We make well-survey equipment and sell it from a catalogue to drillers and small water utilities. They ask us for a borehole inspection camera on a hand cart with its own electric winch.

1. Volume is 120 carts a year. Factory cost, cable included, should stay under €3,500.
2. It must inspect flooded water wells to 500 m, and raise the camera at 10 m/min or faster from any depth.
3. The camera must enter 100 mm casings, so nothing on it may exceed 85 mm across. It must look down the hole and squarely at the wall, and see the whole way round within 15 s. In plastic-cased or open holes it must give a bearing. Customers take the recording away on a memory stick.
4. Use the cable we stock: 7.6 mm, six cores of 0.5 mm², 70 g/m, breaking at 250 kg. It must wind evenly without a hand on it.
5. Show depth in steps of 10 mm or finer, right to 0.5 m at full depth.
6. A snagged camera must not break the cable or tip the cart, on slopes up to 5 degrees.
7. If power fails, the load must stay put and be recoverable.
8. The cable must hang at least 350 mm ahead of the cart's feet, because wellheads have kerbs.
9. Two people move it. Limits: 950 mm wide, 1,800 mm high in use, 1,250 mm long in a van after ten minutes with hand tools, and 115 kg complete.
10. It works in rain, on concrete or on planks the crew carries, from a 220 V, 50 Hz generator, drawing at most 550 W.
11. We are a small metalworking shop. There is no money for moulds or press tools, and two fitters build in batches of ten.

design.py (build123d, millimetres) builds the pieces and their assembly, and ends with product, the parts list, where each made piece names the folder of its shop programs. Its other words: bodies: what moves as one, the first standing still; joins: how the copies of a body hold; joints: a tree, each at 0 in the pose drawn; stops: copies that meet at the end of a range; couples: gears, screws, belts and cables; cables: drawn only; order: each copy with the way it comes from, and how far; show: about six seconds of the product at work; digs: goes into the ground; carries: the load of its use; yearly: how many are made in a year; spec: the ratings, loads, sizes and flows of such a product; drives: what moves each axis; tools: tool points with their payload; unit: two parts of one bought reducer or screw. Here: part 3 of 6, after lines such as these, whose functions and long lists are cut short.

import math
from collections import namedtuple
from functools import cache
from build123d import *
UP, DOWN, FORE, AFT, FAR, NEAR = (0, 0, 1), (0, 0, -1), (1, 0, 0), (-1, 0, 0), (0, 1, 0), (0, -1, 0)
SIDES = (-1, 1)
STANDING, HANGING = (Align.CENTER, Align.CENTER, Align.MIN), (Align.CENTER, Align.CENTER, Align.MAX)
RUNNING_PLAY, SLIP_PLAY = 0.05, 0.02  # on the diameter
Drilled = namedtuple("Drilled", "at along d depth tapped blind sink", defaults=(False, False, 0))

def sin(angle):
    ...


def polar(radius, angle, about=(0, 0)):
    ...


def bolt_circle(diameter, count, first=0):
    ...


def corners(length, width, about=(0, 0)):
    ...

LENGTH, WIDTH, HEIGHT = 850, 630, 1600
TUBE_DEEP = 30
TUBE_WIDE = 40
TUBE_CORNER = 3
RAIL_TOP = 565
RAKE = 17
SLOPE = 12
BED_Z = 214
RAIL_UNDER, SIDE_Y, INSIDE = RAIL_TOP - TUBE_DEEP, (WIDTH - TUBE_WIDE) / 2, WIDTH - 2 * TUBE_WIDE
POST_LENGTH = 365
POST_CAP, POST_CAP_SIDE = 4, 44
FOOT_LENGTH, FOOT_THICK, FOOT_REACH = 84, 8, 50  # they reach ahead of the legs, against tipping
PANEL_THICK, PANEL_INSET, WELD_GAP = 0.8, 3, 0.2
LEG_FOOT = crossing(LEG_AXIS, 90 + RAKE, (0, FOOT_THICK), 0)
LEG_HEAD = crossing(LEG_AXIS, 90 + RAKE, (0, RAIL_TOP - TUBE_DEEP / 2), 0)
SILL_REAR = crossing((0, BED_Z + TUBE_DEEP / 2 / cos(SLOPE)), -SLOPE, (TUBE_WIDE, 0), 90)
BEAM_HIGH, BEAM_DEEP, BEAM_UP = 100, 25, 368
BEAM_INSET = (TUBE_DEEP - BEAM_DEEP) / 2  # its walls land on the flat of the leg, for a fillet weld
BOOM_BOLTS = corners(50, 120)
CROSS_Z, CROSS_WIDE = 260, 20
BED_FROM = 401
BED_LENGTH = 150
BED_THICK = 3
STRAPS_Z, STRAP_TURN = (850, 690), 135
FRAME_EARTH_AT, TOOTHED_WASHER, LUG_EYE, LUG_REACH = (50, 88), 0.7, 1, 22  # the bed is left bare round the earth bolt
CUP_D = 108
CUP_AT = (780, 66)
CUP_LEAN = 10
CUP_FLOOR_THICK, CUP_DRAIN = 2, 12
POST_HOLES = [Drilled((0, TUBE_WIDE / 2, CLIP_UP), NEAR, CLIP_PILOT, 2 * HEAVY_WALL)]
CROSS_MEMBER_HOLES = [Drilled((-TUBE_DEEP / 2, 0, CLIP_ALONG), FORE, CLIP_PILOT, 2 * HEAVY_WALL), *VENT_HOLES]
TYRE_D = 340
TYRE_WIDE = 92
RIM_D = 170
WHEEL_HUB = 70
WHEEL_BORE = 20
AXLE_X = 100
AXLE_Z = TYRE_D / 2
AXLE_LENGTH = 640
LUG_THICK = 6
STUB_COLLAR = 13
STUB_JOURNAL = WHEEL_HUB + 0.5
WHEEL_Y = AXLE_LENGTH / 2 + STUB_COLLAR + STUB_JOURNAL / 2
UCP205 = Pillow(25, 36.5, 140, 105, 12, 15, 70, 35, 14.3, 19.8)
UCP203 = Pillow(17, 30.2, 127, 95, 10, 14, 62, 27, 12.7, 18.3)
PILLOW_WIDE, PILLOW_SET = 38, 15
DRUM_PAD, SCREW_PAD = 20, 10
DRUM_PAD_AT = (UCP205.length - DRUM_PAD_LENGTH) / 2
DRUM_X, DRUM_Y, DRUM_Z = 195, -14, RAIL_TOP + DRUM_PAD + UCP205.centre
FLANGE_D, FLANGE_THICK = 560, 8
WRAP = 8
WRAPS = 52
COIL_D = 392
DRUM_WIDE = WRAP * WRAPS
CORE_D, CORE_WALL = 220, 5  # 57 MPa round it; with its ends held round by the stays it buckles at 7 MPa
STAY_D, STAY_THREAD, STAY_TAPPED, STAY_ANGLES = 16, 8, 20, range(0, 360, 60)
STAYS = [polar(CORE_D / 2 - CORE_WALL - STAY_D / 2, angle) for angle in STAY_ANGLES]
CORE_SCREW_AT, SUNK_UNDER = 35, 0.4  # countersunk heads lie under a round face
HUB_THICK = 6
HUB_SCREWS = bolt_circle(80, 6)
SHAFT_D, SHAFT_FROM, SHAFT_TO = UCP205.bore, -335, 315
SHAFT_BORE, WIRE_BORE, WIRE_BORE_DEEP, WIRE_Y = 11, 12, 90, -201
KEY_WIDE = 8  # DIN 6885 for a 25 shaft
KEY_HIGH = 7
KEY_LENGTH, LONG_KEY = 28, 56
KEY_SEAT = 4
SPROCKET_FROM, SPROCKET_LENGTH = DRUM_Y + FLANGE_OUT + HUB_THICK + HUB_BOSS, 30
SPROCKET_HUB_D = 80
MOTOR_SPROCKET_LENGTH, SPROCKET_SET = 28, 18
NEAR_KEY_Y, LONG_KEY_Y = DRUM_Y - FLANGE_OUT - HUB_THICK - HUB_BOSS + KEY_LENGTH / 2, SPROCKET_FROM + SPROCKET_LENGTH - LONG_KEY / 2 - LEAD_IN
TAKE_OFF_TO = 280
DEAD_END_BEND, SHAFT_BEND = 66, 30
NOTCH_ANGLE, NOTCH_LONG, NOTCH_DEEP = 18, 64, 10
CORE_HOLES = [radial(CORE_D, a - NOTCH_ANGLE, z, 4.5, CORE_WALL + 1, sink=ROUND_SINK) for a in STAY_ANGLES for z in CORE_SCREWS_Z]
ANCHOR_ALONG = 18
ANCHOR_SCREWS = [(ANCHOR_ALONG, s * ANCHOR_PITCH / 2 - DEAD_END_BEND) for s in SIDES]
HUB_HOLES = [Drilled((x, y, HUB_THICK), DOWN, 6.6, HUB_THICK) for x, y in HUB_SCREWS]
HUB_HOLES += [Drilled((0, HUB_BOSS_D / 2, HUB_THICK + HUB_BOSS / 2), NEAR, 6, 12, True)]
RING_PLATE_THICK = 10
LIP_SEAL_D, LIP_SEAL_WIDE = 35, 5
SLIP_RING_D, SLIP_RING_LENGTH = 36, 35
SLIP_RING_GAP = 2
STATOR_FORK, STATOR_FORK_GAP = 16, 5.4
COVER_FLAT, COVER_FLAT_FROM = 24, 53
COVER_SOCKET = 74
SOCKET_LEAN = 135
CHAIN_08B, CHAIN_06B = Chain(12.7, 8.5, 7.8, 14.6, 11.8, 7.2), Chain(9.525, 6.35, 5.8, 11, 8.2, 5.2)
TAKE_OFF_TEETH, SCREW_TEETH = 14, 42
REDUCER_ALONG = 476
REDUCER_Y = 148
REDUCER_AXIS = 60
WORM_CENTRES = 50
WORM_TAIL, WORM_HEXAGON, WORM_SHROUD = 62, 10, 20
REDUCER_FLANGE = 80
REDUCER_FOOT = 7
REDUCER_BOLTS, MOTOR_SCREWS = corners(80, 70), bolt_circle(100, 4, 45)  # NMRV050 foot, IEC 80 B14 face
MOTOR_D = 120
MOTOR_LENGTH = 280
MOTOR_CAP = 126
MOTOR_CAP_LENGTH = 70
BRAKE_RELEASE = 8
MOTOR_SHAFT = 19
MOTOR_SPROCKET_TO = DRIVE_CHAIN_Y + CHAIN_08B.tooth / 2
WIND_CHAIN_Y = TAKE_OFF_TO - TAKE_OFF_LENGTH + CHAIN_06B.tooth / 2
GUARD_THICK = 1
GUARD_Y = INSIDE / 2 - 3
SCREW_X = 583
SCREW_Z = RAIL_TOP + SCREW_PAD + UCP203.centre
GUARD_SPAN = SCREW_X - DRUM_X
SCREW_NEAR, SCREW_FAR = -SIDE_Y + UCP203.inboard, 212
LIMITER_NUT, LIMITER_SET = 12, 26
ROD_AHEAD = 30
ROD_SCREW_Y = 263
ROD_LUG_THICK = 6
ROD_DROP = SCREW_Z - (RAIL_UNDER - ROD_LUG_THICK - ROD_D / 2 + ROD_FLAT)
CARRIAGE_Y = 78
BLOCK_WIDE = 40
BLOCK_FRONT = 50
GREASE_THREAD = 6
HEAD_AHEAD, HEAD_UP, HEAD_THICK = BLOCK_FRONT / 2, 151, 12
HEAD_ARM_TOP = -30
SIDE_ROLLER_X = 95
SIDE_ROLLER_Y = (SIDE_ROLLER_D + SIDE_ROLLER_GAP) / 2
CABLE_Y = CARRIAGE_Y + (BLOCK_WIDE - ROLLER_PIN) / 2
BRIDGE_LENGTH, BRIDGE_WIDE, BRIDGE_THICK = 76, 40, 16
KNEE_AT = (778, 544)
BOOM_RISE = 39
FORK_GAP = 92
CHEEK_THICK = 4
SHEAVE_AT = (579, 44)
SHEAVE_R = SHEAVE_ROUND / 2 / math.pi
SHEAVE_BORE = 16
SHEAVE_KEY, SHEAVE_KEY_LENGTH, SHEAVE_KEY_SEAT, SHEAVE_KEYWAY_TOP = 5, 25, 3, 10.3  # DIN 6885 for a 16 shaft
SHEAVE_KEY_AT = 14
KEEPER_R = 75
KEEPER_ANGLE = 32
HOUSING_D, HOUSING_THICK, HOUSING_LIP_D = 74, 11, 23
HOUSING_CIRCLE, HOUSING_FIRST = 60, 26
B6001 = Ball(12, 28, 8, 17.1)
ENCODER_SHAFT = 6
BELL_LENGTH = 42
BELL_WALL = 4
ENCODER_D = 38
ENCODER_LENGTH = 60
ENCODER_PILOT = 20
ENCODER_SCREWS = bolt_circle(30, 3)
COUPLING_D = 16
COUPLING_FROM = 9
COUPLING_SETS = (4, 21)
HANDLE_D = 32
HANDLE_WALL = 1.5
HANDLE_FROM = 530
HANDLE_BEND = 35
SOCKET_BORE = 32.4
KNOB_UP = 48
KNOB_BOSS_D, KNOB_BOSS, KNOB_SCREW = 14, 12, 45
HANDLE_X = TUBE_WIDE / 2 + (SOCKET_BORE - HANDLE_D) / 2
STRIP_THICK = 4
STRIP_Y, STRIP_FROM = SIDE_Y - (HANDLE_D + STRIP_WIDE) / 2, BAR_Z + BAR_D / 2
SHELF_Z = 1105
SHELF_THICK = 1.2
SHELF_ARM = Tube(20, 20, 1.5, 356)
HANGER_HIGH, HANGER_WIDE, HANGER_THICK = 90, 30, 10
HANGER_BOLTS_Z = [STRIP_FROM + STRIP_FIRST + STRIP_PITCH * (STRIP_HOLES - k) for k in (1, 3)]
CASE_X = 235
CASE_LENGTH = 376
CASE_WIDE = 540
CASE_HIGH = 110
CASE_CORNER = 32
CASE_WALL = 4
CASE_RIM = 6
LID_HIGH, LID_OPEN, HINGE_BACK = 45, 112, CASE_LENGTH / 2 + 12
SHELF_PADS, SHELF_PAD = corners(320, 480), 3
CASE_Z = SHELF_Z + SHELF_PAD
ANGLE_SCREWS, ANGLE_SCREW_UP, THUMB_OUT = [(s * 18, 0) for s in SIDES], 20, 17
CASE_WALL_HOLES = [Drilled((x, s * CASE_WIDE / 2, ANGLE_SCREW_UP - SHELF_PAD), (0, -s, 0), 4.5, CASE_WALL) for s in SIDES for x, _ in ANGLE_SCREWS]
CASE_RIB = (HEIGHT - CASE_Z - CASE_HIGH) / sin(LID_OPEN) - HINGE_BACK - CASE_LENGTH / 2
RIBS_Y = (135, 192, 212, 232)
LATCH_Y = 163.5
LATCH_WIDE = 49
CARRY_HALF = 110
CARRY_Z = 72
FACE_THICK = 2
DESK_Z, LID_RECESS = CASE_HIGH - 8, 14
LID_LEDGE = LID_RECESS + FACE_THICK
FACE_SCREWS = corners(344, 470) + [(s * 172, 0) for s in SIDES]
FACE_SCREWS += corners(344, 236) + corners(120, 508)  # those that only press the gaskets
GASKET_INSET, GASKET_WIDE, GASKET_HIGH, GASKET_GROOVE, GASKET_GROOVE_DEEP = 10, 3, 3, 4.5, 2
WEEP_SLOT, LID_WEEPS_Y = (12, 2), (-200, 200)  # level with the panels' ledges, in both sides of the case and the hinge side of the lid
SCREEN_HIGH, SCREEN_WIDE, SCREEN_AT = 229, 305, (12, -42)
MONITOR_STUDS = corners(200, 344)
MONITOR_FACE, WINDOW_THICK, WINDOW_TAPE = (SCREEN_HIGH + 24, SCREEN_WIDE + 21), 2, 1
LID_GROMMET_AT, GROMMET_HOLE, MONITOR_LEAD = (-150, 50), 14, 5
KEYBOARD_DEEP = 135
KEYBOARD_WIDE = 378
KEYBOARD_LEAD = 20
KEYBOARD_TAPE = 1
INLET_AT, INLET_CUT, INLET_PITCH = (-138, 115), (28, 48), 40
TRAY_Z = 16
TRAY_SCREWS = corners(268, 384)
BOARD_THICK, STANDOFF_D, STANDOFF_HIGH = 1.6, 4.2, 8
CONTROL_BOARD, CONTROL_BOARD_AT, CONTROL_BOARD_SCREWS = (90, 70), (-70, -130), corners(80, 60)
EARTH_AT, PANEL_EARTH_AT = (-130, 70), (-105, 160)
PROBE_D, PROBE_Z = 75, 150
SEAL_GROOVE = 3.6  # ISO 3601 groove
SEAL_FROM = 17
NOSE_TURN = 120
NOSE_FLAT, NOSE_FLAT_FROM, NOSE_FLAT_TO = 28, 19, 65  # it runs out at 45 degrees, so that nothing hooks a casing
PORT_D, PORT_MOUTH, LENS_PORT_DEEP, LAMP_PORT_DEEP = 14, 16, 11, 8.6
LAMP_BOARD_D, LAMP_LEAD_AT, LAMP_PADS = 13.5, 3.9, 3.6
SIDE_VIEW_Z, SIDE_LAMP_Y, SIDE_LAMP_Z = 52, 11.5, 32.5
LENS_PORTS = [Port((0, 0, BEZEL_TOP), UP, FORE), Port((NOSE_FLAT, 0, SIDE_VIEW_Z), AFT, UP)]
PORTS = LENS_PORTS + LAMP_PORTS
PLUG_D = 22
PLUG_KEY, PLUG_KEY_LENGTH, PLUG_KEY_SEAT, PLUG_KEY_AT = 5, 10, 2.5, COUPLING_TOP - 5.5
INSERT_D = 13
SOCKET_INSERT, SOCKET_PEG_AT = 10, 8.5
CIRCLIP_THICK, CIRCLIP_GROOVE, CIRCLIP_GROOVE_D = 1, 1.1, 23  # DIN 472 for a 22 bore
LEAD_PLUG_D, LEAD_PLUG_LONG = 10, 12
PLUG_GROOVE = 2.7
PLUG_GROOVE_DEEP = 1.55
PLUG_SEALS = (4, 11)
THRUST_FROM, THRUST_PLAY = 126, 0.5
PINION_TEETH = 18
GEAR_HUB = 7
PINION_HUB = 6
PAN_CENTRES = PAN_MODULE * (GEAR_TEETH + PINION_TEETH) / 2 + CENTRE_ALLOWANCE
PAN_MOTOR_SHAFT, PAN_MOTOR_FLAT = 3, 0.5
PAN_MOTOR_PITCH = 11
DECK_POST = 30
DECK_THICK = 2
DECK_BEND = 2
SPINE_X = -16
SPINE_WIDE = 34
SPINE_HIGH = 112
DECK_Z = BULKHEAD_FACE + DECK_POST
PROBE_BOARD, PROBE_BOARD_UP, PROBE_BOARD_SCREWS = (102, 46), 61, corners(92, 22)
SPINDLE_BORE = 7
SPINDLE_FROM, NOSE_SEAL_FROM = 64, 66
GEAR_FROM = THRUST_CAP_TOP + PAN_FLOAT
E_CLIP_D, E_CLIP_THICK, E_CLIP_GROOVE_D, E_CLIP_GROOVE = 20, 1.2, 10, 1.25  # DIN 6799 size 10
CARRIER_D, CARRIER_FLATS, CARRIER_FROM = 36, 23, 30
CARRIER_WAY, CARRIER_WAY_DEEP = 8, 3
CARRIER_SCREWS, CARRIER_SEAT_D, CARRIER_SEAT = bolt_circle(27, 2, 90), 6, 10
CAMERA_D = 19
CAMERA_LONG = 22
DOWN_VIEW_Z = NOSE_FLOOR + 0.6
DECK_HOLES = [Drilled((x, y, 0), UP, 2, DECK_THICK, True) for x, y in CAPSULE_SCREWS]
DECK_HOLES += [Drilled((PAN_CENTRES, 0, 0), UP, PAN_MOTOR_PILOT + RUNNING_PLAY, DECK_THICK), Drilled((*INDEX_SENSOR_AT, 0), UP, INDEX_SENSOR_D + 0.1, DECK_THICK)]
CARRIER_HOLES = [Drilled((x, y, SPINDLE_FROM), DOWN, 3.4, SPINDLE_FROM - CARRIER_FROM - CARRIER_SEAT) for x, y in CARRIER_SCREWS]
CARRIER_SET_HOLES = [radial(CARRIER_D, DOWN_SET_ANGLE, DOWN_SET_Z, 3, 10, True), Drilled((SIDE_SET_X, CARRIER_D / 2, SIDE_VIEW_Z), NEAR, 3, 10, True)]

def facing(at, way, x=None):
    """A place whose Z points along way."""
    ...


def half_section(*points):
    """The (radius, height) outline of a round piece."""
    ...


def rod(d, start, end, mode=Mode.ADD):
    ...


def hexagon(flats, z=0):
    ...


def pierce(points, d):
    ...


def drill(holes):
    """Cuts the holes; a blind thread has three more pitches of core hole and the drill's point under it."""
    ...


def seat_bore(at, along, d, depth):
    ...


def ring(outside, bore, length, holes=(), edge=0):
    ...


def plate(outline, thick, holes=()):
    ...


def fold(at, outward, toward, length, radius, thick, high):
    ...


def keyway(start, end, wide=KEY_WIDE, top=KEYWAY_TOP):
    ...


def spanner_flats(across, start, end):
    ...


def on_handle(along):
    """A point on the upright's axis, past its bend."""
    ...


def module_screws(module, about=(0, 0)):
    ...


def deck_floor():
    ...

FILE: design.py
def make_probe_chassis():
    with BuildPart() as part:
        extrude(deck_floor(), DECK_THICK)
        fold((SPINE_X + DECK_BEND, 0, 0), AFT, UP, SPINE_WIDE, DECK_BEND, DECK_THICK, SPINE_HIGH)
        drill(Drilled((SPINE_X, y, PROBE_BOARD_UP + z), AFT, STANDOFF_D, DECK_THICK) for z, y in PROBE_BOARD_SCREWS)
        drill(DECK_HOLES)
    return part.part


def carrier_blank():
    with BuildPart() as part:
        rod(CARRIER_D, CARRIER_FROM, SPINDLE_FROM)
        drill([seat_bore((0, 0, CARRIER_FROM), UP, CAMERA_D, DOWN_VIEW_Z + CAMERA_LONG - CARRIER_FROM)])
    return part.part


def make_camera_carrier():
    """The leads run up its two flats."""
    with BuildPart() as part:
        add(carrier_blank())
        spanner_flats(CARRIER_FLATS, CARRIER_FROM, SPINDLE_FROM)
        with Locations((-CARRIER_FLATS / 2, 0, CARRIER_FROM)):
            Box(2 * CARRIER_WAY_DEEP, CARRIER_WAY, SPINDLE_FROM - CARRIER_FROM, align=STANDING, mode=Mode.SUBTRACT)
        drill([seat_bore((CARRIER_FLATS / 2, 0, SIDE_VIEW_Z), AFT, CAMERA_D, CARRIER_FLATS)])
        drill(Drilled((x, y, CARRIER_FROM), UP, CARRIER_SEAT_D, CARRIER_SEAT) for x, y in CARRIER_SCREWS)
        drill(CARRIER_HOLES + CARRIER_SET_HOLES)
    return part.part


def make_probe_board():
    with BuildSketch() as outline:
        Rectangle(*PROBE_BOARD)
        pierce(PROBE_BOARD_SCREWS, 3.2)
    return plate(outline.sketch, BOARD_THICK)


def make_lamp_board():
    with BuildSketch() as outline:
        Circle(LAMP_BOARD_D / 2)
    return plate(outline.sketch, BOARD_THICK)

# ================================================================ standard parts
HEX = {3: (5.5, 2, 2.4), 4: (7, 2.8, 3.2), 6: (10, 4, 5.2), 8: (13, 5.3, 6.8), 10: (16, 6.4, 8.4), 12: (18, 7.5, 10.8), 16: (24, 10, 14.8)}
BUTTON_HEAD = {3: (5.7, 1.65, 2), 4: (7.6, 2.2, 2.5), 5: (9.5, 2.75, 3), 6: (10.5, 3.3, 4), 8: (14, 4.4, 5)}
CAP_HEAD = {3: (5.5, 2.5), 4: (7, 3), 6: (10, 5)}
PAN_HEAD = {2: (4, 1.6), 3: (5.6, 2.4), 4.2: (8, 3.5)}
SHOULDER_SCREW = {10: (8, 13, 16, 7), 12: (10, 16, 18, 9)}  # ISO 7379: thread, its length, head, its height
CLIP_EYE, STRAP_EYE = (11, 0, 5), (HANDLE_D / 2 + 5, 0, 0)
WASHER = {8: (8.4, 16, 1.6), 10: (10.5, 20, 2), 12: (13, 24, 2.5), 16: (17, 30, 3)}


def hex_bolt(d, length):
    with BuildPart() as part:
        extrude(hexagon(HEX[d][0]), HEX[d][1])
        rod(d, -length, 0)
    return part.part


def button_screw(d, length):
    head, high, key = BUTTON_HEAD[d]
    with BuildPart() as part:
        revolve(half_section((0, -length), (d / 2, -length), (d / 2, 0), (head / 2, 0), (head / 2, 0.15 * high), (0.4 * head, 0.6 * high),
                             (0.22 * head, high), (0, high)), Axis.Z)
        extrude(hexagon(key, high), -0.6 * high, mode=Mode.SUBTRACT)
    return part.part


def cap_screw(d, length):
    with BuildPart() as part:
        rod(CAP_HEAD[d][0], 0, d)
        rod(d, -length, 0)
        extrude(hexagon(CAP_HEAD[d][1], d), -0.55 * d, mode=Mode.SUBTRACT)
    return part.part


def pan_screw(d, length):
    head, high = PAN_HEAD[d]
    with BuildPart() as part:
        revolve(half_section((0, -length), (d / 2, -length), (d / 2, 0), (head / 2, 0), (head / 2, high / 2), (0.3 * head, high), (0, high)), Axis.Z)
        with Locations((0, 0, high)):
            for angle in (0, 90):
                Box(0.5 * head, 0.2 * d, high, rotation=(0, 0, angle), mode=Mode.SUBTRACT)
    return part.part


def sunk_screw(d, length):
    with BuildPart() as part:
        revolve(half_section((0, -length), (d / 2, -length), (d / 2, -0.62 * d), (1.12 * d, 0), (0, 0)), Axis.Z)
        extrude(hexagon(0.6 * d), -0.44 * d, mode=Mode.SUBTRACT)
    return part.part


def set_screw(d, length):
    with BuildPart() as part:
        rod(d, -length, 0)
        chamfer(part.edges().sort_by(Axis.Z)[0], d / 10)
        extrude(hexagon(d / 2), -0.39 * min(length, d), mode=Mode.SUBTRACT)
    return part.part


def nut(d, flats, high, locking=False):
    with BuildPart() as part:
        extrude(hexagon(flats), high)
        if locking:
            with Locations((0, 0, high)):
                Cone(0.47 * flats, 0.4 * flats, max(0.3 * d, 1.6), align=STANDING)
        Hole(d / 2)
    return part.part


def hex_nut(d, locking=False):
    return nut(d, HEX[d][0], HEX[d][2], locking)


def washer(d):
    bore, outside, thick = WASHER[d]
    return ring(outside, bore, thick)


def stepped(*steps, bore=0, holes=()):
    """A round part from (diameter, start, end) steps."""
    with BuildPart() as part:
        for step in steps:
            rod(*step)
        if bore:
            Hole(bore / 2)
        drill(holes)
    return part.part


def o_ring(bore, cord):
    with BuildPart() as part:
        Torus((bore + cord) / 2, cord / 2)
    return part.part


def parallel_key(wide, high, length, floor, at=0):
    with BuildPart() as part:
        with BuildSketch(Plane.YZ.offset(floor)), Locations((0, at)):
            SlotOverall(length, wide, rotation=90)
        extrude(amount=high)
    return part.part


def make_key(length=KEY_LENGTH):
    return parallel_key(KEY_WIDE, KEY_HIGH, length, SHAFT_D / 2 - KEY_SEAT)


def make_sheave_key():
    return parallel_key(SHEAVE_KEY, SHEAVE_KEY, SHEAVE_KEY_LENGTH, SHEAVE_BORE / 2 - SHEAVE_KEY_SEAT, SHEAVE_KEY_AT)


def make_cable_head_key():
    return parallel_key(PLUG_KEY, PLUG_KEY, PLUG_KEY_LENGTH, PLUG_D / 2 - PLUG_KEY_SEAT, PLUG_KEY_AT)


def make_lead_clip():
    with BuildPart() as part:
        with BuildSketch(Plane.XZ):
            with Locations((3, 1)):
                Rectangle(18, 2)
            with Locations(CLIP_EYE[::2]):
                Circle(CLIP_EYE[2])
                Circle(3.5, mode=Mode.SUBTRACT)
        extrude(amount=5, both=True)
        Hole(2.25)
    return part.part


def make_lead_strap():
    with BuildPart() as part:
        with BuildSketch():
            Circle(HANDLE_D / 2 + 1.5)
            with Locations(STRAP_EYE):
                Circle(5)
                Circle(3.5, mode=Mode.SUBTRACT)
            pierce([(0, 0)], HANDLE_D)
        extrude(amount=4, both=True)
    return part.part


def make_earth_lug():
    with BuildPart() as part:
        with BuildSketch():
            Circle(6)
            Rectangle(LUG_REACH, 4, align=(Align.MIN, Align.CENTER))
            pierce([(0, 0)], 6.4)
        extrude(amount=LUG_EYE)
        with Locations(facing((LUG_REACH, 0, 3), AFT)):
            rod(5.5, 0, 10)
    return part.part


def make_e_clip():
    """DIN 6799."""
    with BuildSketch() as outline:
        Circle(E_CLIP_D / 2)
        pierce([(0, 0)], E_CLIP_GROOVE_D)
        Rectangle(E_CLIP_D, 0.85 * E_CLIP_GROOVE_D, align=(Align.MIN, Align.CENTER), mode=Mode.SUBTRACT)
    return plate(outline.sketch, E_CLIP_THICK)


def make_socket_circlip():
    with BuildSketch() as outline:
        Circle(CIRCLIP_GROOVE_D / 2)
        pierce([(0.6, 0)], 18.6)
        with Locations((CIRCLIP_GROOVE_D / 2, 0)):
            Rectangle(8, 5, mode=Mode.SUBTRACT)
    return plate(outline.sketch, CIRCLIP_THICK)


def make_grease_nipple():
    with BuildPart() as part:
        rod(GREASE_THREAD, -5, 0)
        extrude(hexagon(7), 3)
        revolve(half_section((0, 3), (2.2, 3), (2.2, 5.5), (3.25, 7), (2, 10), (0, 10)), Axis.Z)
    return part.part


def make_grommet():
    return stepped((GROMMET_HOLE + 4, -2, 0), (GROMMET_HOLE, 0, 2), (GROMMET_HOLE + 2, 2, 4), bore=MONITOR_LEAD)


# ================================================================ bought units
# Catalogue sizes
SET_LONG, CAP_RIBS, MOTOR_KEY_AT = 8, 0.6, KEY_LENGTH / 2 - 1
MOTOR_GLAND, MOTOR_EARTH = (MOTOR_D / 2 + 12, 32, 35), (MOTOR_D / 2 + 14, 25, 20)
ENCODER_GLAND = (*polar(ENCODER_D / 2 + 12, 270), 48)
REDUCER_HOLES = [Drilled((x, y, 0), UP, 8.5, REDUCER_FOOT) for x, y in REDUCER_BOLTS]
MOTOR_HOLES = [Drilled((x, y, 0), UP, 6, 12, True) for x, y in MOTOR_SCREWS]
ENCODER_HOLES = [Drilled((x, y, 0), UP, 3, 7, True) for x, y in ENCODER_SCREWS]
COUPLING_HOLES = [Drilled((-COUPLING_D / 2, 0, z), FORE, 3, 6, True) for z in COUPLING_SETS]
PAN_MOTOR_HOLES = [Drilled((0, s * PAN_MOTOR_PITCH / 2, 0), UP, 2, 4, True) for s in SIDES]
DRUM_SPROCKET_HOLES = [Drilled((0, SPROCKET_HUB_D / 2, SPROCKET_SET), NEAR, 6, 29, True)]
MOTOR_SPROCKET_HOLES = [Drilled((0, 22.5, SPROCKET_SET), NEAR, 6, 12, True)]
LIMITER_HOLES = [Drilled((0, 38, LIMITER_SET), NEAR, 6, 31, True)]
CASE_HOLES = [Drilled((x, y, DESK_Z), DOWN, 4, 8, True) for x, y in FACE_SCREWS] + [Drilled((x, y, TRAY_Z), DOWN, 4, 8, True) for x, y in TRAY_SCREWS]
LID_HOLES = [Drilled((x, y, LID_LEDGE), UP, 4, 8, True) for x, y in FACE_SCREWS]
HINGES_Y = [s * 150 for s in SIDES]


def insert_holes(unit):
    return [Drilled((0, unit.ring / 2, PILLOW_SET), NEAR, 6, 6, True)]


def module_holes(module):
    return [Drilled((x, y, 0), UP, 3, 5, True) for x, y in module_screws(module)]


def make_tyre():
    crown, bead, half = TYRE_D / 2, RIM_D / 2 - 5, TYRE_WIDE / 2
    with BuildPart() as part:
        with BuildSketch(Plane.XZ) as section:
            Polygon((bead, -30), (bead + 25, -half), (crown, -half), (crown, half), (bead + 25, half), (bead, 30), align=None)
            fillet(section.vertices().group_by(Axis.X)[-1], 40)
            fillet(section.vertices().group_by(Axis.X)[1], 45)
            with Locations(*[(crown, s * 9) for s in SIDES]):
                Rectangle(7, 3, mode=Mode.SUBTRACT)
        revolve(axis=Axis.Z)
        for s in SIDES:
            with Locations((0, 0, s * 34)), PolarLocations(crown - 4, 36):
                Box(20, 4, 50, rotation=(0, -s * 35, 0), mode=Mode.SUBTRACT)
    return part.part


def make_wheel_rim():
    seat = RIM_D / 2 - 5
    half = [(20, 14), (seat - 14, 14), (seat - 4, 30), (RIM_D / 2, 35), (RIM_D / 2, 33.3), (seat, 30.1)]
    with BuildPart() as part:
        revolve(half_section(*half, *[(r, -z) for r, z in reversed(half)]), Axis.Z)
    return part.part


def make_wheel_hub():
    with BuildPart() as part:
        rod(40, -WHEEL_HUB / 2, WHEEL_HUB / 2)
        rod(58, 14, 17)
        add(Pos(0, 0, 14) * ring(131, 117, 3))
        with Locations((0, 0, 14)):
            with PolarLocations(40, 5):
                Box(40, 18, 3, align=STANDING)
        for x, y in bolt_circle(100, 5):
            extrude(Pos(x, y) * hexagon(13, 17), 7)
        Hole(WHEEL_BORE / 2)
    return part.part


def pillow_block(unit):
    with BuildPart() as part:
        with BuildSketch(Plane.XZ.offset(unit.centre)):
            SlotOverall(unit.length, PILLOW_WIDE)
            with Locations(*[(s * unit.bolts / 2, 0) for s in SIDES]):
                SlotOverall(unit.bolt + 5, unit.bolt + 1.5, mode=Mode.SUBTRACT)
        extrude(amount=-unit.foot)
        with BuildSketch():
            Circle(unit.outside / 2)
            Rectangle(unit.outside, unit.centre, align=(Align.CENTER, Align.MAX))
            split(bisect_by=Plane((0, -unit.centre, 0), z_dir=FAR))
        extrude(amount=11, both=True)
        rod(unit.ring + 0.1, -PILLOW_WIDE, PILLOW_WIDE, Mode.SUBTRACT)
        rod(unit.ring + 8.1, -5.05, 5.05, Mode.SUBTRACT)
        for s in SIDES:
            rod(unit.bore + 2 * SET_LONG + 3, s * 8, s * PILLOW_WIDE, Mode.SUBTRACT)
    return part.part


def pillow_insert(unit):
    return stepped((unit.ring, -unit.inboard, unit.outboard), (unit.ring + 8, -5, 5), bore=unit.bore, holes=insert_holes(unit))


def pitch_radius(chain, teeth):
    return chain.pitch / 2 / sin(180 / teeth)


def tip_radius(chain, teeth):
    return round(pitch_radius(chain, teeth) + 0.2 * chain.pitch, 1)


def sprocket_outline(chain, teeth, z):
    r, seat = pitch_radius(chain, teeth), chain.roller / 2 + 0.05
    with BuildSketch(Plane.XY.offset(z)) as outline:
        Circle(tip_radius(chain, teeth))
        with PolarLocations(r, teeth):
            Polygon(polar(seat, -120), polar(seat * 2, -30, polar(seat, -120)), polar(seat * 2, 30, polar(seat, 120)), polar(seat, 120), align=None, mode=Mode.SUBTRACT)
            Circle(seat, mode=Mode.SUBTRACT)
    return outline.sketch


def drive_sprocket(teeth, length, holes):
    with BuildPart() as part:
        extrude(sprocket_outline(CHAIN_08B, teeth, 0), CHAIN_08B.tooth)
        rod(2 * holes[0].at[1], 0, length)
        Hole(SHAFT_D / 2)
        keyway(0, length)
        drill(holes)
    return part.part


def make_screw_sprocket():
    with BuildPart() as part:
        rod(30, 0, LIMITER_NUT)
        rod(76, LIMITER_NUT, 55)
        extrude(sprocket_outline(CHAIN_06B, SCREW_TEETH, WIND_CHAIN_Y - SCREW_FAR), CHAIN_06B.tooth / 2, both=True)
        Hole(UCP203.bore / 2)
        drill(LIMITER_HOLES)
    return part.part


def roller_chain(chain, small, large, teeth, turned):
    """A closed chain from the small wheel, at the origin, to the large one on X. turned: how far each wheel is turned from upright."""
    span, heading = math.dist(small, large), math.degrees(math.atan2(large[0] - small[0], large[1] - small[1]))
    radii = [pitch_radius(chain, z) for z in teeth]
    lean = math.degrees(math.asin((radii[1] - radii[0]) / span))
    wraps = []
    for z, r, turn, centre, start, wrap in zip(teeth, radii, turned, (0, span), (90 + lean, -90 - lean), (180 - 2 * lean, 180 + 2 * lean)):
        seats = sorted((turn - heading + 360 * k / z - start) % 360 for k in range(z))
        wraps.append([Vector(polar(r, start + a, (centre, 0))) for a in seats if a <= wrap])
    pins = []
    for wrap, following in (wraps, wraps[::-1]):
        run = following[0] - wrap[-1]
        links = round(run.length / chain.pitch)
        pins += wrap + [wrap[-1] + run * (k / links) for k in range(1, links)]
    with BuildSketch() as plates:
        for grow, mode in ((0.44 * chain.plate, Mode.ADD), (-0.44 * chain.plate, Mode.SUBTRACT)):
            with BuildLine():
                near = CenterArc((0, 0), radii[0] + grow, 90 + lean, 180 - 2 * lean)
                far = CenterArc((span, 0), radii[1] + grow, -90 - lean, 180 + 2 * lean)
                Line(near @ 1, far @ 0)
                Line(far @ 1, near @ 0)
            make_face(mode=mode)
    with BuildPart() as part:
        for s in SIDES:
            extrude(Pos(0, 0, s * chain.inner / 2) * plates.sketch, (chain.outer - chain.inner) / 2, dir=(0, 0, s))
        with Locations(*pins):
            Cylinder(chain.roller / 2, chain.inner)
    return part.part


def make_reducer_case():
    worm = facing((0, 0, REDUCER_AXIS + WORM_CENTRES), FORE, UP)
    with BuildPart() as part:
        Box(120, 54, 140, align=STANDING)
        fillet(part.edges().filter_by(Axis.Y), 8)
        Box(120, 85, REDUCER_FOOT, align=STANDING)
        with Locations((-9, 0, 130)):
            Box(102, 85, 8, align=STANDING)
            with GridLocations(0, 34, 1, 2):
                Box(102, 8, 14, align=STANDING)
        with Locations((-56, 0, 0)):
            Box(8, 85, 138, align=STANDING)
        with Locations(facing((0, 0, REDUCER_AXIS), FAR, UP)):
            rod(70, -44, 44)
            rod(40.1, -44, 44, Mode.SUBTRACT)
            rod(80, -12.05, 12.05, Mode.SUBTRACT)
        with Locations(worm):
            rod(52, 55, REDUCER_FLANGE)
            rod(MOTOR_D, REDUCER_FLANGE - 10, REDUCER_FLANGE)
            rod(80, REDUCER_FLANGE - 4, REDUCER_FLANGE, Mode.SUBTRACT)
            rod(WORM_SHROUD + 6, -WORM_TAIL - 14, -55)
            rod(WORM_SHROUD, -WORM_TAIL - 14, -WORM_TAIL + 1, Mode.SUBTRACT)
            rod(14.1, -WORM_TAIL, 0, Mode.SUBTRACT)
            rod(22.1, -52, REDUCER_FLANGE, Mode.SUBTRACT)
            rod(30.1, REDUCER_FLANGE - 46, REDUCER_FLANGE, Mode.SUBTRACT)
            rod(35.1, -50.05, -39.95, Mode.SUBTRACT)
            with Locations(*MOTOR_SCREWS):
                rod(6.6, REDUCER_FLANGE - 10, REDUCER_FLANGE, Mode.SUBTRACT)
        drill(REDUCER_HOLES + [Drilled((x, y, 130), UP, 8.5, 8) for x, y in REDUCER_BOLTS])
    return part.part


def make_reducer_worm():
    """Without power the brake is released and a brace or a cordless drill turns the hexagon from the rear; the worm holds the load."""
    with BuildPart() as part:
        rod(22, -50, REDUCER_FLANGE - 5)
        rod(14, -WORM_TAIL, -50)
        extrude(hexagon(WORM_HEXAGON, -WORM_TAIL), -12)
        rod(35, -50, -40)
        rod(30, REDUCER_FLANGE - 45, REDUCER_FLANGE - 5)
        rod(MOTOR_SHAFT, REDUCER_FLANGE - 41, REDUCER_FLANGE, Mode.SUBTRACT)
        with Locations((0, 0, REDUCER_FLANGE - 41)):
            Box(12.3, 6, 41, align=(Align.MIN, Align.CENTER, Align.MIN), mode=Mode.SUBTRACT)
    return part.part


def make_reducer_output():
    end = MOTOR_SPROCKET_TO - REDUCER_Y
    with BuildPart() as part:
        rod(77, -12, 12)
        rod(40, -46, 46)
        rod(30, 46, end - MOTOR_SPROCKET_LENGTH)
        rod(SHAFT_D, 46, end + 3)
        add(Pos(0, 0, end - MOTOR_KEY_AT) * make_key(), mode=Mode.SUBTRACT)
    return part.part


def make_winch_motor():
    with BuildPart() as part:
        with BuildSketch():
            Circle(MOTOR_D / 2 - 10)
            with PolarLocations(MOTOR_D / 2 - 6, 16):
                Rectangle(11, 7)
        extrude(amount=MOTOR_LENGTH - MOTOR_CAP_LENGTH)
        with BuildSketch(Plane.XY.offset(MOTOR_LENGTH)) as cover:
            Rectangle(MOTOR_CAP, MOTOR_CAP)
            chamfer(cover.vertices(), 28)
        extrude(amount=-MOTOR_CAP_LENGTH)
        chamfer(part.edges().group_by(Axis.Z)[-1], 3)
        rod(MOTOR_D, 0, 14)
        rod(80, -3, 0)
        with Locations((MOTOR_D / 2 + 7, 0, MOTOR_GLAND[2])):
            Box(28, 40, 40)  # terminal box
        with Locations(facing(MOTOR_GLAND, FAR)):
            rod(15, -13, 0)
        with Locations(facing(MOTOR_EARTH, FAR)):
            rod(7, -6, 0)  # outer earth terminal
        drill([seat_bore((MOTOR_CAP / 2, 0, MOTOR_LENGTH - MOTOR_CAP_LENGTH / 2), AFT, BRAKE_RELEASE, 10)])  # a key here lifts the brake
        rod(20.1, -3, 240, Mode.SUBTRACT)
        rod(65, 39.95, 170.05, Mode.SUBTRACT)
        drill(MOTOR_HOLES)
    return part.part


def make_motor_rotor():
    with BuildPart() as part:
        rod(MOTOR_SHAFT, -40, 0)
        rod(20, -2, 235)
        rod(64, 40, 170)
        with Locations((0, 0, -37)):
            Box(12, 6, 30, align=(Align.MIN, Align.CENTER, Align.MIN))
    return part.part


def housed(steps, rooms, holes=()):
    """The fixed part of a round unit, with the rooms in which its moving part turns."""
    with BuildPart() as part:
        for step in steps:
            rod(*step)
        for d, start, end in rooms:
            rod(d + 0.1, start - 0.05, end + 0.05, Mode.SUBTRACT)
        drill(holes)
    return part.part


DRUM_ROTOR = [(WIRE_BORE, -SLIP_RING_GAP - 16, 20), (20, 6, 26)]
ENCODER_ROTOR = [(ENCODER_SHAFT, -17, 10), (24, 10, 12)]
PAN_ROTOR = [(PAN_MOTOR_SHAFT, -17, 4), (8, 4, 6)]
CAPSULE_ROTOR = [(SPINDLE_BORE - RUNNING_PLAY, -12, 4), (9, 4, 14)]


def make_slip_ring_stator():
    """It rides on its rotor. A pin that lies loose in the fork only keeps it from turning."""
    with BuildPart() as part:
        add(housed([(SLIP_RING_D, 0, SLIP_RING_LENGTH)], DRUM_ROTOR))
        with Locations(*[(10, s * (STATOR_FORK_GAP + 2) / 2, SLIP_RING_LENGTH) for s in SIDES]):
            Box(6, 2, STATOR_FORK, align=STANDING)
    return part.part


def make_pan_motor_shaft():
    with BuildPart() as part:
        add(stepped(*PAN_ROTOR))
        with Locations((PAN_MOTOR_SHAFT / 2, 0, PAN_ROTOR[0][1])):
            Box(2 * PAN_MOTOR_FLAT, PAN_MOTOR_SHAFT, 8, align=STANDING, mode=Mode.SUBTRACT)
    return part.part


def make_depth_encoder():
    with BuildPart() as part:
        add(housed([(ENCODER_D, 0, ENCODER_LENGTH), (ENCODER_PILOT - SLIP_PLAY, -BELL_WALL, 0)], ENCODER_ROTOR, ENCODER_HOLES))
        chamfer(part.edges().sort_by(Axis.Z)[-1], 2)
        with Locations(facing(ENCODER_GLAND, ENCODER_GLAND[:2])):
            rod(13, -15, 0)
    return part.part


def make_star_knob():
    with BuildPart() as part:
        rod(8, 0, KNOB_SCREW)
        rod(16, KNOB_SCREW, KNOB_SCREW + 14)
        with BuildSketch(Plane.XY.offset(KNOB_SCREW + 14)):
            Circle(20)
            pierce(bolt_circle(46, 6), 14)
        extrude(amount=13)
    return part.part


def shoulder_screw(d, length):
    thread, long, head, high = SHOULDER_SCREW[d]
    with BuildPart() as part:
        rod(thread, -long, 0)
        rod(d, 0, length)
        rod(head, length, length + high)
        extrude(hexagon(d / 2, length + high), -4, mode=Mode.SUBTRACT)
    return part.part


def case_plan(grow, z):
    with BuildSketch(Plane.XY.offset(z)) as outline:
        RectangleRounded(CASE_LENGTH + 2 * grow, CASE_WIDE + 2 * grow, CASE_CORNER + grow)
    return outline.sketch


def gasket_line(wide, z=0):
    return case_plan(wide / 2 - GASKET_INSET, z) - case_plan(-wide / 2 - GASKET_INSET, z)


def case_shell(rim, back, ledge):
    """One half of the moulded case, from its rim to its back, with the panel frame and the ribs at its front."""
    way = math.copysign(1, back - rim)
    front = CASE_LENGTH / 2
    with BuildPart() as part:
        extrude(case_plan(0, rim), back - rim)
        fillet(part.edges().filter_by_position(Axis.Z, back, back), 9)
        extrude(case_plan(CASE_RIM, rim), way * 9)
        for y in [s * y for y in RIBS_Y for s in SIDES]:
            with BuildSketch(Plane.XZ.offset(y)):
                Polygon((front - 2, rim), (front + CASE_RIB, rim), (front + CASE_RIB, rim + way * 10), (front + 8, rim + way * 28),
                        (front + 6, back - way * 12), (front - 2, back - way * 10), align=None)
            extrude(amount=3, both=True)
        extrude(case_plan(-CASE_WALL, rim), back - rim - way * CASE_WALL, mode=Mode.SUBTRACT)
        extrude(case_plan(-CASE_WALL, ledge) - case_plan(-24, ledge), way * 8)
    return part.part


def carrying_handle():
    with BuildPart() as part:
        with BuildSketch():
            RectangleRounded(104, 2 * CARRY_HALF + 18, 30)
            RectangleRounded(68, 2 * CARRY_HALF - 18, 14, mode=Mode.SUBTRACT)
            split(bisect_by=Plane.YZ)
        extrude(amount=10, both=True)
        add(make_handle_grip(), mode=Mode.SUBTRACT)
    return part.part


def make_case():
    hinge = Pos(-HINGE_BACK, 0, CASE_HIGH)
    with BuildPart() as part:
        add(case_shell(CASE_HIGH, 0, DESK_Z))
        add(Pos(CASE_LENGTH / 2, 0, CARRY_Z) * carrying_handle())
        latch = half_section((0, 0), (40, 0), (46, 6), (46, 18), (41, 18), (41, 8), (12, 8), (8, 34), (0, 34))
        for s in SIDES:
            extrude(Pos(CASE_LENGTH / 2, s * LATCH_Y, 36) * latch, LATCH_WIDE / 2, both=True)
        with Locations(*TRAY_SCREWS):
            rod(14, CASE_WALL, TRAY_Z)
        extrude(gasket_line(GASKET_GROOVE, DESK_Z), -GASKET_GROOVE_DEEP, mode=Mode.SUBTRACT)
        with Locations((0, 0, DESK_Z)):
            Box(WEEP_SLOT[0], CASE_WIDE + 2 * CASE_RIM, WEEP_SLOT[1], align=STANDING, mode=Mode.SUBTRACT)
        for y in HINGES_Y:
            with Locations(hinge * Rot(0, -LID_OPEN, 0) * Pos(-8, y, 10)):
                Box(6, 60, 16)  # the open lid leans on this stop
            with Locations(*[hinge * Pos(0, y + s * 27.6, 0) for s in SIDES]):
                Cylinder(5, 15, rotation=(90, 0, 0))
                with Locations((3, 0, -1)):
                    Box(20, 15, 24, align=HANGING)
                Cylinder(2.1, 15, rotation=(90, 0, 0), mode=Mode.SUBTRACT)
        drill(CASE_HOLES + CASE_WALL_HOLES)
    return part.part


def make_case_lid():
    with BuildPart() as part:
        add(case_shell(0, LID_HIGH, LID_LEDGE))
        extrude(gasket_line(GASKET_GROOVE, LID_LEDGE), GASKET_GROOVE_DEEP, mode=Mode.SUBTRACT)
        with Locations(*[(-CASE_LENGTH / 2, y, LID_LEDGE) for y in LID_WEEPS_Y]):
            Box(2 * CASE_RIM, *WEEP_SLOT, align=HANGING, mode=Mode.SUBTRACT)
        with Locations(*[(-HINGE_BACK, y, 0) for y in HINGES_Y]):
            Cylinder(4.8, 40, rotation=(90, 0, 0))
            Cylinder(2, 68, rotation=(90, 0, 0))
            with Locations((4, 0, 1)):
                Box(18, 40, 21, align=STANDING)
        drill(LID_HOLES)
    return part.part


def make_handle_grip():
    with BuildPart() as part:
        with BuildSketch(Plane.XZ):
            with Locations((43, 0)):
                RectangleRounded(26, 30, 7)
                Rectangle(12, 14, mode=Mode.SUBTRACT)
        extrude(amount=55, both=True)
    return part.part


def make_monitor():
    with BuildPart() as part:
        Box(*MONITOR_FACE, 20, align=STANDING)
        with Locations(*MONITOR_STUDS):
            Box(14, 20, 2, align=STANDING)
            rod(4, 0, 2, Mode.SUBTRACT)
    return part.part


def make_window_tape():
    with BuildSketch() as outline:
        RectangleRounded(*MONITOR_FACE, 3)
        RectangleRounded(SCREEN_HIGH, SCREEN_WIDE, 2, mode=Mode.SUBTRACT)
    return plate(outline.sketch, WINDOW_TAPE)


def make_keyboard():
    with BuildSketch() as outline:
        RectangleRounded(KEYBOARD_DEEP, KEYBOARD_WIDE, 6)
    return plate(outline.sketch, 4)


def make_keyboard_tape():
    with BuildSketch() as outline:
        RectangleRounded(KEYBOARD_DEEP - 6, KEYBOARD_WIDE - 6, 3)
        pierce([(0, 0)], KEYBOARD_LEAD)
    return plate(outline.sketch, KEYBOARD_TAPE)


def make_arm_cap():
    with BuildPart() as part:
        for side, depth in ((SHELF_ARM.w, 2), (SHELF_ARM.w - 2 * SHELF_ARM.wall + CAP_RIBS, -10)):
            with BuildSketch():
                RectangleRounded(side, side, TUBE_CORNER)
            extrude(amount=depth)
    return part.part


def make_mains_inlet():
    with BuildPart() as part:
        Box(INLET_PITCH + 8, INLET_CUT[1] + 8, 3, align=STANDING)
        Box(INLET_CUT[0] - 1, INLET_CUT[1] - 1, 26, align=HANGING)
        with Locations((0, 15, 3)):
            Box(19, 12, 4, align=STANDING)
        with Locations((0, -12, 7)):
            Box(28, 21, 4, align=HANGING)  # the cord's connector seals on this collar
            Box(24, 17, 17, align=HANGING, mode=Mode.SUBTRACT)  # IEC 60320 C14
        drill(Drilled((s * INLET_PITCH / 2, 0, 0), UP, 3.4, 3) for s in SIDES)
    return part.part


def panel_socket(d):
    return housed([(d, -12, 0), (d + 3, 0, 2), (d, 2, 8)], [(d - 4, 0.05, 8)])


def lead_plug(d):
    return stepped((d - 4, 0, 8), (d + 3, 8, 17), (d - 1, 17, 34), (d - 5, 34, 42))


def make_probe_socket():
    """A peg keeps it from turning."""
    body, seal_to = PLUG_D - RUNNING_PLAY, PLUG_SEALS[0] + PLUG_GROOVE
    with BuildPart() as part:
        add(stepped((LEAD_PLUG_D, -LEAD_PLUG_LONG, 0), (body, 0, PLUG_SEALS[0]), (PLUG_D - 2 * PLUG_GROOVE_DEEP, PLUG_SEALS[0], seal_to), (body, seal_to, SOCKET_INSERT),
                    (INSERT_D, SOCKET_INSERT, SOCKET_INSERT + CIRCLIP_THICK)))
        with Locations((SOCKET_PEG_AT, 0)):
            rod(2.8, -3, 0)
    return part.part


def make_deck_post():
    with BuildPart() as part:
        extrude(hexagon(5.5), DECK_POST)
        rod(3, -6, 0)
        rod(3, DECK_POST - 7, DECK_POST, Mode.SUBTRACT)
    return part.part


def make_lip_seal():
    """It faces the drum. Its garter spring is"""
    case, lip, back = LIP_SEAL_D / 2 + 0.1, SHAFT_D / 2 - 0.3, LIP_SEAL_WIDE - 1.5
    with BuildPart() as part:
        revolve(half_section((case - 1.5, 0), (case, 0), (case, LIP_SEAL_WIDE), (lip + 1, LIP_SEAL_WIDE), (lip, 1.5), (lip + 0.8, 0.5), (lip + 2.2, 0.5),
                             (lip + 2.2, back), (case - 1.5, back)), Axis.Z)
    return part.part


def make_cable_coil():
    """Eleven layers of 52 wraps, as one solid; five wraps stay on at full depth."""
    core, crest = CORE_D / 2, COIL_D / 2
    with BuildPart() as part:
        wraps = [(crest - dip, WRAP * (k + along)) for k in range(WRAPS) for dip, along in ((2.5, 0), (0, 0.3), (0, 0.7))]
        revolve(half_section((core, 0), *wraps, (crest - 2.5, DRUM_WIDE), (core, DRUM_WIDE)), Axis.Z)
    return part.part


# ================================================================ places
def side_view(x, y, z):
    """A place whose X runs forward and whose Y runs up, so that Z points to the near side."""
    return facing((x, y, z), NEAR, FORE)


def on_drum(y, side=1):
    return facing((DRUM_X, y, DRUM_Z), (0, side, 0), UP)


def pattern(place, points, z=0, turn=Location()):
    return [place * Pos(x, y, z) * turn for x, y in points]


def spot(place, x=0, y=0, z=0):
    return list((place * Pos(x, y, z)).position)


def heading(place, way=UP):
    return list(Vector(spot(place, *way)) - place.position)


def sunk_in(place, holes):
    """Countersunk screws in the holes of a round face."""
    return [place * facing(hole.at, -Vector(hole.along)) * Pos(0, 0, -SUNK_UNDER) for hole in holes]


def tightened(place, hole, shaft_r, length):
    """A set screw in a radial hole, with its tip on the shaft."""
    out = -Vector(hole.along)
    return place * facing(out * (shaft_r + length) + Vector(0, 0, hole.at[2]), out)


FLIP = Rot(180, 0, 0)
LEG_FACE = Pos(LENGTH, 0, 0) * Rot(0, -RAKE, 0)
BED = Pos(0, 0, BED_Z) * Rot(0, SLOPE, 0)
CUP = Pos(CUP_AT[0], (CUP_D - INSIDE) / 2, CUP_AT[1]) * Rot(0, CUP_LEAN, 0)
STUBS = [facing((AXLE_X, s * AXLE_LENGTH / 2, AXLE_Z), (0, s, 0), UP) for s in SIDES]
WHEELS = [facing((AXLE_X, s * WHEEL_Y, AXLE_Z), (0, s, 0), UP) for s in SIDES]
FLANGES = [on_drum(DRUM_Y + s * DRUM_WIDE / 2, s) for s in SIDES]
CORE = FLANGES[0] * FLIP
CORE_TUBE = CORE * Rot(0, 0, NOTCH_ANGLE)
ANCHOR = CORE * Pos(ANCHOR_ALONG, DEAD_END_BEND, 0) * Rot(0, 0, 90)
TAKE_OFF = on_drum(TAKE_OFF_TO, -1)
HUBS = [flange * Pos(0, 0, FLANGE_THICK) for flange in FLANGES]
DRUM_PILLOWS = [facing((DRUM_X, s * SIDE_Y, DRUM_Z), (0, s, 0), (-s, 0, 0)) for s in SIDES]
SCREW_PILLOWS = [facing((SCREW_X, s * SIDE_Y, SCREW_Z), (0, s, 0), (-s, 0, 0)) for s in SIDES]
DRUM_FEET = pattern(Pos(DRUM_X, 0, RAIL_TOP + DRUM_PAD + UCP205.foot), corners(UCP205.bolts, 2 * SIDE_Y))
SCREW_FEET = pattern(Pos(SCREW_X, 0, RAIL_TOP + SCREW_PAD + UCP203.foot), corners(UCP203.bolts, 2 * SIDE_Y))
RING_PLATE = side_view(DRUM_X, -WIDTH / 2, DRUM_Z)
COVER = RING_PLATE * Pos(0, 0, RING_PLATE_THICK) * Rot(0, 0, SOCKET_LEAN)
COVER_PORT = COVER * facing((COVER_FLAT, 0, COVER_SOCKET), FORE, UP)
SLIP_RING = on_drum(SHAFT_FROM - SLIP_RING_GAP, -1)
REDUCER = BED * Pos(REDUCER_ALONG, REDUCER_Y, 0)
OUTPUT = REDUCER * facing((0, 0, REDUCER_AXIS), FAR, UP)
WORM = REDUCER * facing((0, 0, REDUCER_AXIS + WORM_CENTRES), FORE, UP)
MOTOR = WORM * Pos(0, 0, REDUCER_FLANGE)
MOTOR_SPROCKET = OUTPUT * Pos(0, 0, MOTOR_SPROCKET_TO - REDUCER_Y) * FLIP
OUTPUT_X, _, OUTPUT_Z = spot(OUTPUT)
GUARD = side_view(DRUM_X + GUARD_SPAN / 2, GUARD_Y + GUARD_THICK, DRUM_Z)
GUARD_PAD = Pos(DRUM_X + GUARD_SPAN / 2, SIDE_Y, RAIL_TOP)
SCREW = facing((SCREW_X, 0, SCREW_Z), FAR, FORE)
LIMITER = SCREW * Pos(0, 0, SCREW_FAR)
GUIDE_ROD = facing((SCREW_X + ROD_AHEAD, 0, SCREW_Z - ROD_DROP), UP, FAR)
CARRIAGE = side_view(SCREW_X, CARRIAGE_Y, SCREW_Z)
CARRIAGE_FACES = [CARRIAGE * turn * Pos(0, 0, BLOCK_WIDE / 2) for turn in (Location(), FLIP)]
ROD_SLEEVE = CARRIAGE * Pos(ROD_AHEAD, -ROD_DROP, BLOCK_WIDE / 2) * FLIP
PAWL_CAP = CARRIAGE * facing((BLOCK_FRONT, 0, 0), FORE, FAR)
HEAD = CARRIAGE * Pos(HEAD_AHEAD, HEAD_UP, -BLOCK_WIDE / 2)
HEAD_X, HEAD_Z = SCREW_X + HEAD_AHEAD, SCREW_Z + HEAD_UP
BRIDGES = [facing((HEAD_X + s * SIDE_ROLLER_X, CABLE_Y, HEAD_Z + HEAD_ARM_TOP), UP, FAR) for s in SIDES]
SIDE_PINS = [bridge * Pos(s * SIDE_ROLLER_Y, 0, BRIDGE_THICK) for bridge in BRIDGES for s in SIDES]
BOOM_FOOT = LEG_FACE * facing((-BEAM_INSET, 0, BEAM_UP), FORE, UP)
ARM = Pos(KNEE_AT[0], 0, KNEE_AT[1]) * Rot(0, -BOOM_RISE, 0)
SHEAVE = ARM * side_view(SHEAVE_AT[0], 0, SHEAVE_AT[1])
SHEAVE_X, _, SHEAVE_Z = spot(SHEAVE)
HOUSINGS = [SHEAVE * Rot(0, 0, HOUSING_FIRST) * turn * Pos(0, 0, -FORK_GAP / 2) for turn in (FLIP, Location())]
SHEAVE_BEARINGS = [housing * Pos(0, 0, HOUSING_THICK - B6001.wide) for housing in HOUSINGS]
BELL = HOUSINGS[1] * FLIP * Pos(0, 0, CHEEK_THICK)
ENCODER, COUPLING = BELL * Pos(0, 0, BELL_LENGTH), BELL * Pos(0, 0, COUPLING_FROM)
KEEPER = SHEAVE * Pos(*polar(KEEPER_R, KEEPER_ANGLE), -FORK_GAP / 2)
POSTS = [Pos(TUBE_WIDE / 2, s * SIDE_Y, RAIL_TOP - POST_LENGTH) * Rot(0, 0, 90 + 90 * s) for s in SIDES]
CROSS = facing((TUBE_WIDE / 2, -INSIDE / 2, CROSS_Z), FAR, DOWN)
LEAD_CLIPS = [facing(spot(POSTS[0], *POST_HOLES[0].at), FAR, AFT), facing(spot(CROSS, *CROSS_MEMBER_HOLES[0].at), UP, FORE)]
LEAD_STRAPS = [Pos(HANDLE_X, -SIDE_Y, z) * Rot(0, 0, STRAP_TURN) for z in STRAPS_Z]
FRAME_EARTH = BED * Pos(BED_FROM + BED_LENGTH / 2, 0, 0) * Pos(*FRAME_EARTH_AT) * Rot(0, 0, -90)
EARTH_LUG = FRAME_EARTH * Pos(0, 0, TOOTHED_WASHER + HEX[6][2])
SOCKETS = [Pos(TUBE_WIDE / 2, s * SIDE_Y, RAIL_TOP + POST_CAP) for s in SIDES]
KNOB_TIP_X = HANDLE_X + math.sqrt((HANDLE_D / 2 - HANDLE_WALL) ** 2 - 4 ** 2)
UPRIGHTS = [Pos(HANDLE_X, s * SIDE_Y, HANDLE_FROM) for s in SIDES]
HANDLE_TOP = Pos(HANDLE_X + on_handle(0)[0], 0, HANDLE_FROM + on_handle(0)[1]) * Rot(0, -HANDLE_BEND, 0)
HANGER_X = HANDLE_X + STRIP_THICK / 2

SHELF_ARMS = [facing((HANGER_X + HANGER_THICK, s * STRIP_Y, SHELF_Z - SHELF_THICK - SHELF_ARM.w / 2), FORE, UP) for s in SIDES]
SHELF_BOLTS = [facing((HANGER_X + HANGER_THICK, s * STRIP_Y, z), FORE, UP) for s in SIDES for z in HANGER_BOLTS_Z]
CASE = Pos(CASE_X, 0, CASE_Z)
CASE_ANGLES = [CASE * Pos(0, s * CASE_WIDE / 2, -SHELF_PAD) * Rot(0, 0, 90 - 90 * s) for s in SIDES]
ANGLE_WALLS = [angle * facing((0, -CASE_WALL, ANGLE_SCREW_UP), NEAR, FORE) for angle in CASE_ANGLES]
LID = CASE * Pos(-HINGE_BACK, 0, CASE_HIGH) * Rot(0, -LID_OPEN, 0) * Pos(HINGE_BACK, 0, 0)
SCREEN_PANEL = LID * Pos(0, 0, LID_RECESS)
SCREEN = SCREEN_PANEL * Pos(*SCREEN_AT, FACE_THICK)
MONITOR = SCREEN * Pos(0, 0, WINDOW_TAPE + WINDOW_THICK)
DESK, TRAY = CASE * Pos(0, 0, DESK_Z + FACE_THICK), CASE * Pos(0, 0, TRAY_Z + FACE_THICK)
CONTROL = TRAY * Pos(*CONTROL_BOARD_AT, STANDOFF_HIGH - FACE_THICK)
EARTHS = [TRAY * Pos(*EARTH_AT, 0), DESK * Pos(*PANEL_EARTH_AT, -FACE_THICK) * FLIP]
PROBE_X = SHEAVE_X + SHEAVE_R
PROBE = Pos(PROBE_X, 0, PROBE_Z)
DECK = PROBE * Pos(0, 0, DECK_Z + DECK_THICK)
PAN_MOTOR = DECK * Pos(PAN_CENTRES, 0, 0)
NOSE = PROBE * Rot(0, 0, NOSE_TURN)
PORT_MOUTHS = [NOSE * facing(port.at, -Vector(port.along), port.leads) for port in PORTS]
LAMPS = [mouth * Pos(0, 0, -LAMP_PORT_DEEP) for mouth in PORT_MOUTHS[len(LENS_PORTS):]]
PORT_COVER = NOSE * facing((NOSE_FLAT, 0, 0), FORE, FAR)
PAN_GEAR = NOSE * Pos(0, 0, GEAR_FROM)
PINION = PROBE * Pos(PAN_CENTRES, 0, GEAR_FROM + GEAR_HUB - PINION_HUB - 0.5) * Rot(0, 0, 180 / PINION_TEETH)
THRUST_BEARING = PROBE * Pos(0, 0, THRUST_FROM)
BOARD = PROBE * facing((SPINE_X - DECK_THICK + STANDOFF_HIGH, 0, DECK_Z + PROBE_BOARD_UP), FORE, UP)
DOWN_VIEW, SIDE_VIEW = NOSE * facing((0, 0, DOWN_VIEW_Z), DOWN, FAR), NOSE * facing((CARRIER_FLATS / 2, 0, SIDE_VIEW_Z), FORE, UP)
SEAL_AT = SEAL_FROM + SEAL_GROOVE / 2

PLACES = {
    "Top rail": [facing((TUBE_WIDE, s * SIDE_Y, LEG_HEAD[1]), FORE, DOWN) for s in SIDES],
    "Leg": [Pos(LEG_FOOT[0], s * SIDE_Y, LEG_FOOT[1]) * Rot(0, -RAKE, 0) for s in SIDES],
    "Bottom rail": [Pos(SILL_REAR[0], s * SIDE_Y, SILL_REAR[1]) * Rot(0, 90 + SLOPE, 0) for s in SIDES],
    "Rear post": POSTS,
    "Post cap": [post * Pos(0, 0, POST_LENGTH) for post in POSTS],
    "Cross member": [CROSS],
    "Front beam": [LEG_FACE * facing((-TUBE_DEEP / 2, -INSIDE / 2, BEAM_UP), FAR, DOWN)],
    "Beam sleeve": pattern(BOOM_FOOT, BOOM_BOLTS, -BEAM_DEEP),
    "Foot": [Pos(LENGTH + FOOT_REACH - FOOT_LENGTH / 2, s * SIDE_Y, 0) for s in SIDES],
    "Side panel": [side_view(0, s * (WIDTH / 2 - PANEL_INSET - PANEL_THICK / 2) + PANEL_THICK / 2, 0) for s in SIDES],
    "Motor bed": [BED * Pos(BED_FROM + BED_LENGTH / 2, 0, -BED_THICK)],
    "Probe cup": [CUP],
    "Cup floor": [CUP * Pos(0, 0, -CUP_FLOOR_THICK)],
    "Axle lug": [side_view(AXLE_X, s * (INSIDE - LUG_THICK) / 2 + LUG_THICK / 2, AXLE_Z) for s in SIDES],
    "Axle tube": [STUBS[0] * FLIP],
    "Stub axle": STUBS,
    "Drum pad": [facing((DRUM_X + end * DRUM_PAD_AT, s * SIDE_Y, RAIL_TOP + DRUM_PAD * (end < 0)), (0, 0, end), (end, 0, 0)) for end in SIDES for s in SIDES],
    "Screw pad": pattern(Pos(SCREW_X, 0, RAIL_TOP), corners(UCP203.bolts, 2 * SIDE_Y)),
    "Guard pad": [GUARD_PAD],
    "Rod lug": [facing((SCREW_X + ROD_AHEAD, s * ROD_SCREW_Y, RAIL_UNDER - ROD_LUG_THICK), UP, (0, s, 0)) for s in SIDES],
    "Handle socket": SOCKETS,
    "Knob boss": [socket * facing((-SOCKET_BORE / 2 - WELD_GAP, 0, KNOB_UP), AFT) for socket in SOCKETS],
    "Lead clip": LEAD_CLIPS,
    "Clip screw": [clip * Pos(0, 0, 2) for clip in LEAD_CLIPS],
    "Lead strap": LEAD_STRAPS,
    "Frame earth bolt": [FRAME_EARTH * Pos(0, 0, -BED_THICK) * FLIP],
    "Frame earth washer": [FRAME_EARTH, EARTH_LUG * Pos(0, 0, LUG_EYE)],
    "Frame earth nut": [FRAME_EARTH * Pos(0, 0, TOOTHED_WASHER), EARTH_LUG * Pos(0, 0, LUG_EYE + TOOTHED_WASHER)],
    "Frame earth lug": [EARTH_LUG],
    "Tyre": WHEELS,
    "Wheel rim": WHEELS,
    "Wheel hub": WHEELS,
    "Wheel washer": [stub * Pos(0, 0, STUB_COLLAR + STUB_JOURNAL) for stub in STUBS],
    "Wheel nut": [stub * Pos(0, 0, STUB_COLLAR + STUB_JOURNAL + WASHER[16][2]) for stub in STUBS],
    "Drum flange": FLANGES[1:],
    "Anchor flange": FLANGES[:1],
    "Drum core": [CORE_TUBE],
    "Drum stay": [CORE * Pos(*at) * Rot(0, 0, angle) for at, angle in zip(STAYS, STAY_ANGLES)],
    "Stay screw": [p for flange in FLANGES for p in pattern(flange, STAYS, FLANGE_THICK)],
    "Core screw": sunk_in(CORE_TUBE, CORE_HOLES),
    "Drum prop": [CORE],
    "Flange nut": [p for flange in FLANGES for p in pattern(flange, HUB_SCREWS, 0, FLIP)],
    "Drum hub": HUBS,
    "Hub screw": [p for hub in HUBS for p in pattern(hub, HUB_SCREWS, HUB_THICK)],
    "Drum shaft": [on_drum(SHAFT_FROM)],
    "Key": [on_drum(NEAR_KEY_Y), MOTOR_SPROCKET * Pos(0, 0, MOTOR_KEY_AT)],
    "Long key": [on_drum(LONG_KEY_Y)],
    "Cable anchor": [ANCHOR],
    "Anchor screw, thread lock": pattern(FLANGES[0], ANCHOR_SCREWS, FLANGE_THICK),
    "Grommet": [SCREEN_PANEL * Pos(*LID_GROMMET_AT, 0)],
    "Cable coil": [CORE],
    "Drum pillow block": DRUM_PILLOWS,
    "Drum bearing insert": DRUM_PILLOWS,
    "Drum bearing washer": DRUM_FEET,
    "Drum bearing bolt": [foot * Pos(0, 0, WASHER[12][2]) for foot in DRUM_FEET],
    "Drum sprocket": [on_drum(SPROCKET_FROM)],
    "Take off sprocket": [TAKE_OFF],
    "Motor sprocket": [MOTOR_SPROCKET],
    "Hub set screw": [tightened(hub, HUB_HOLES[-1], SHAFT_D / 2, SET_LONG) for hub in HUBS],
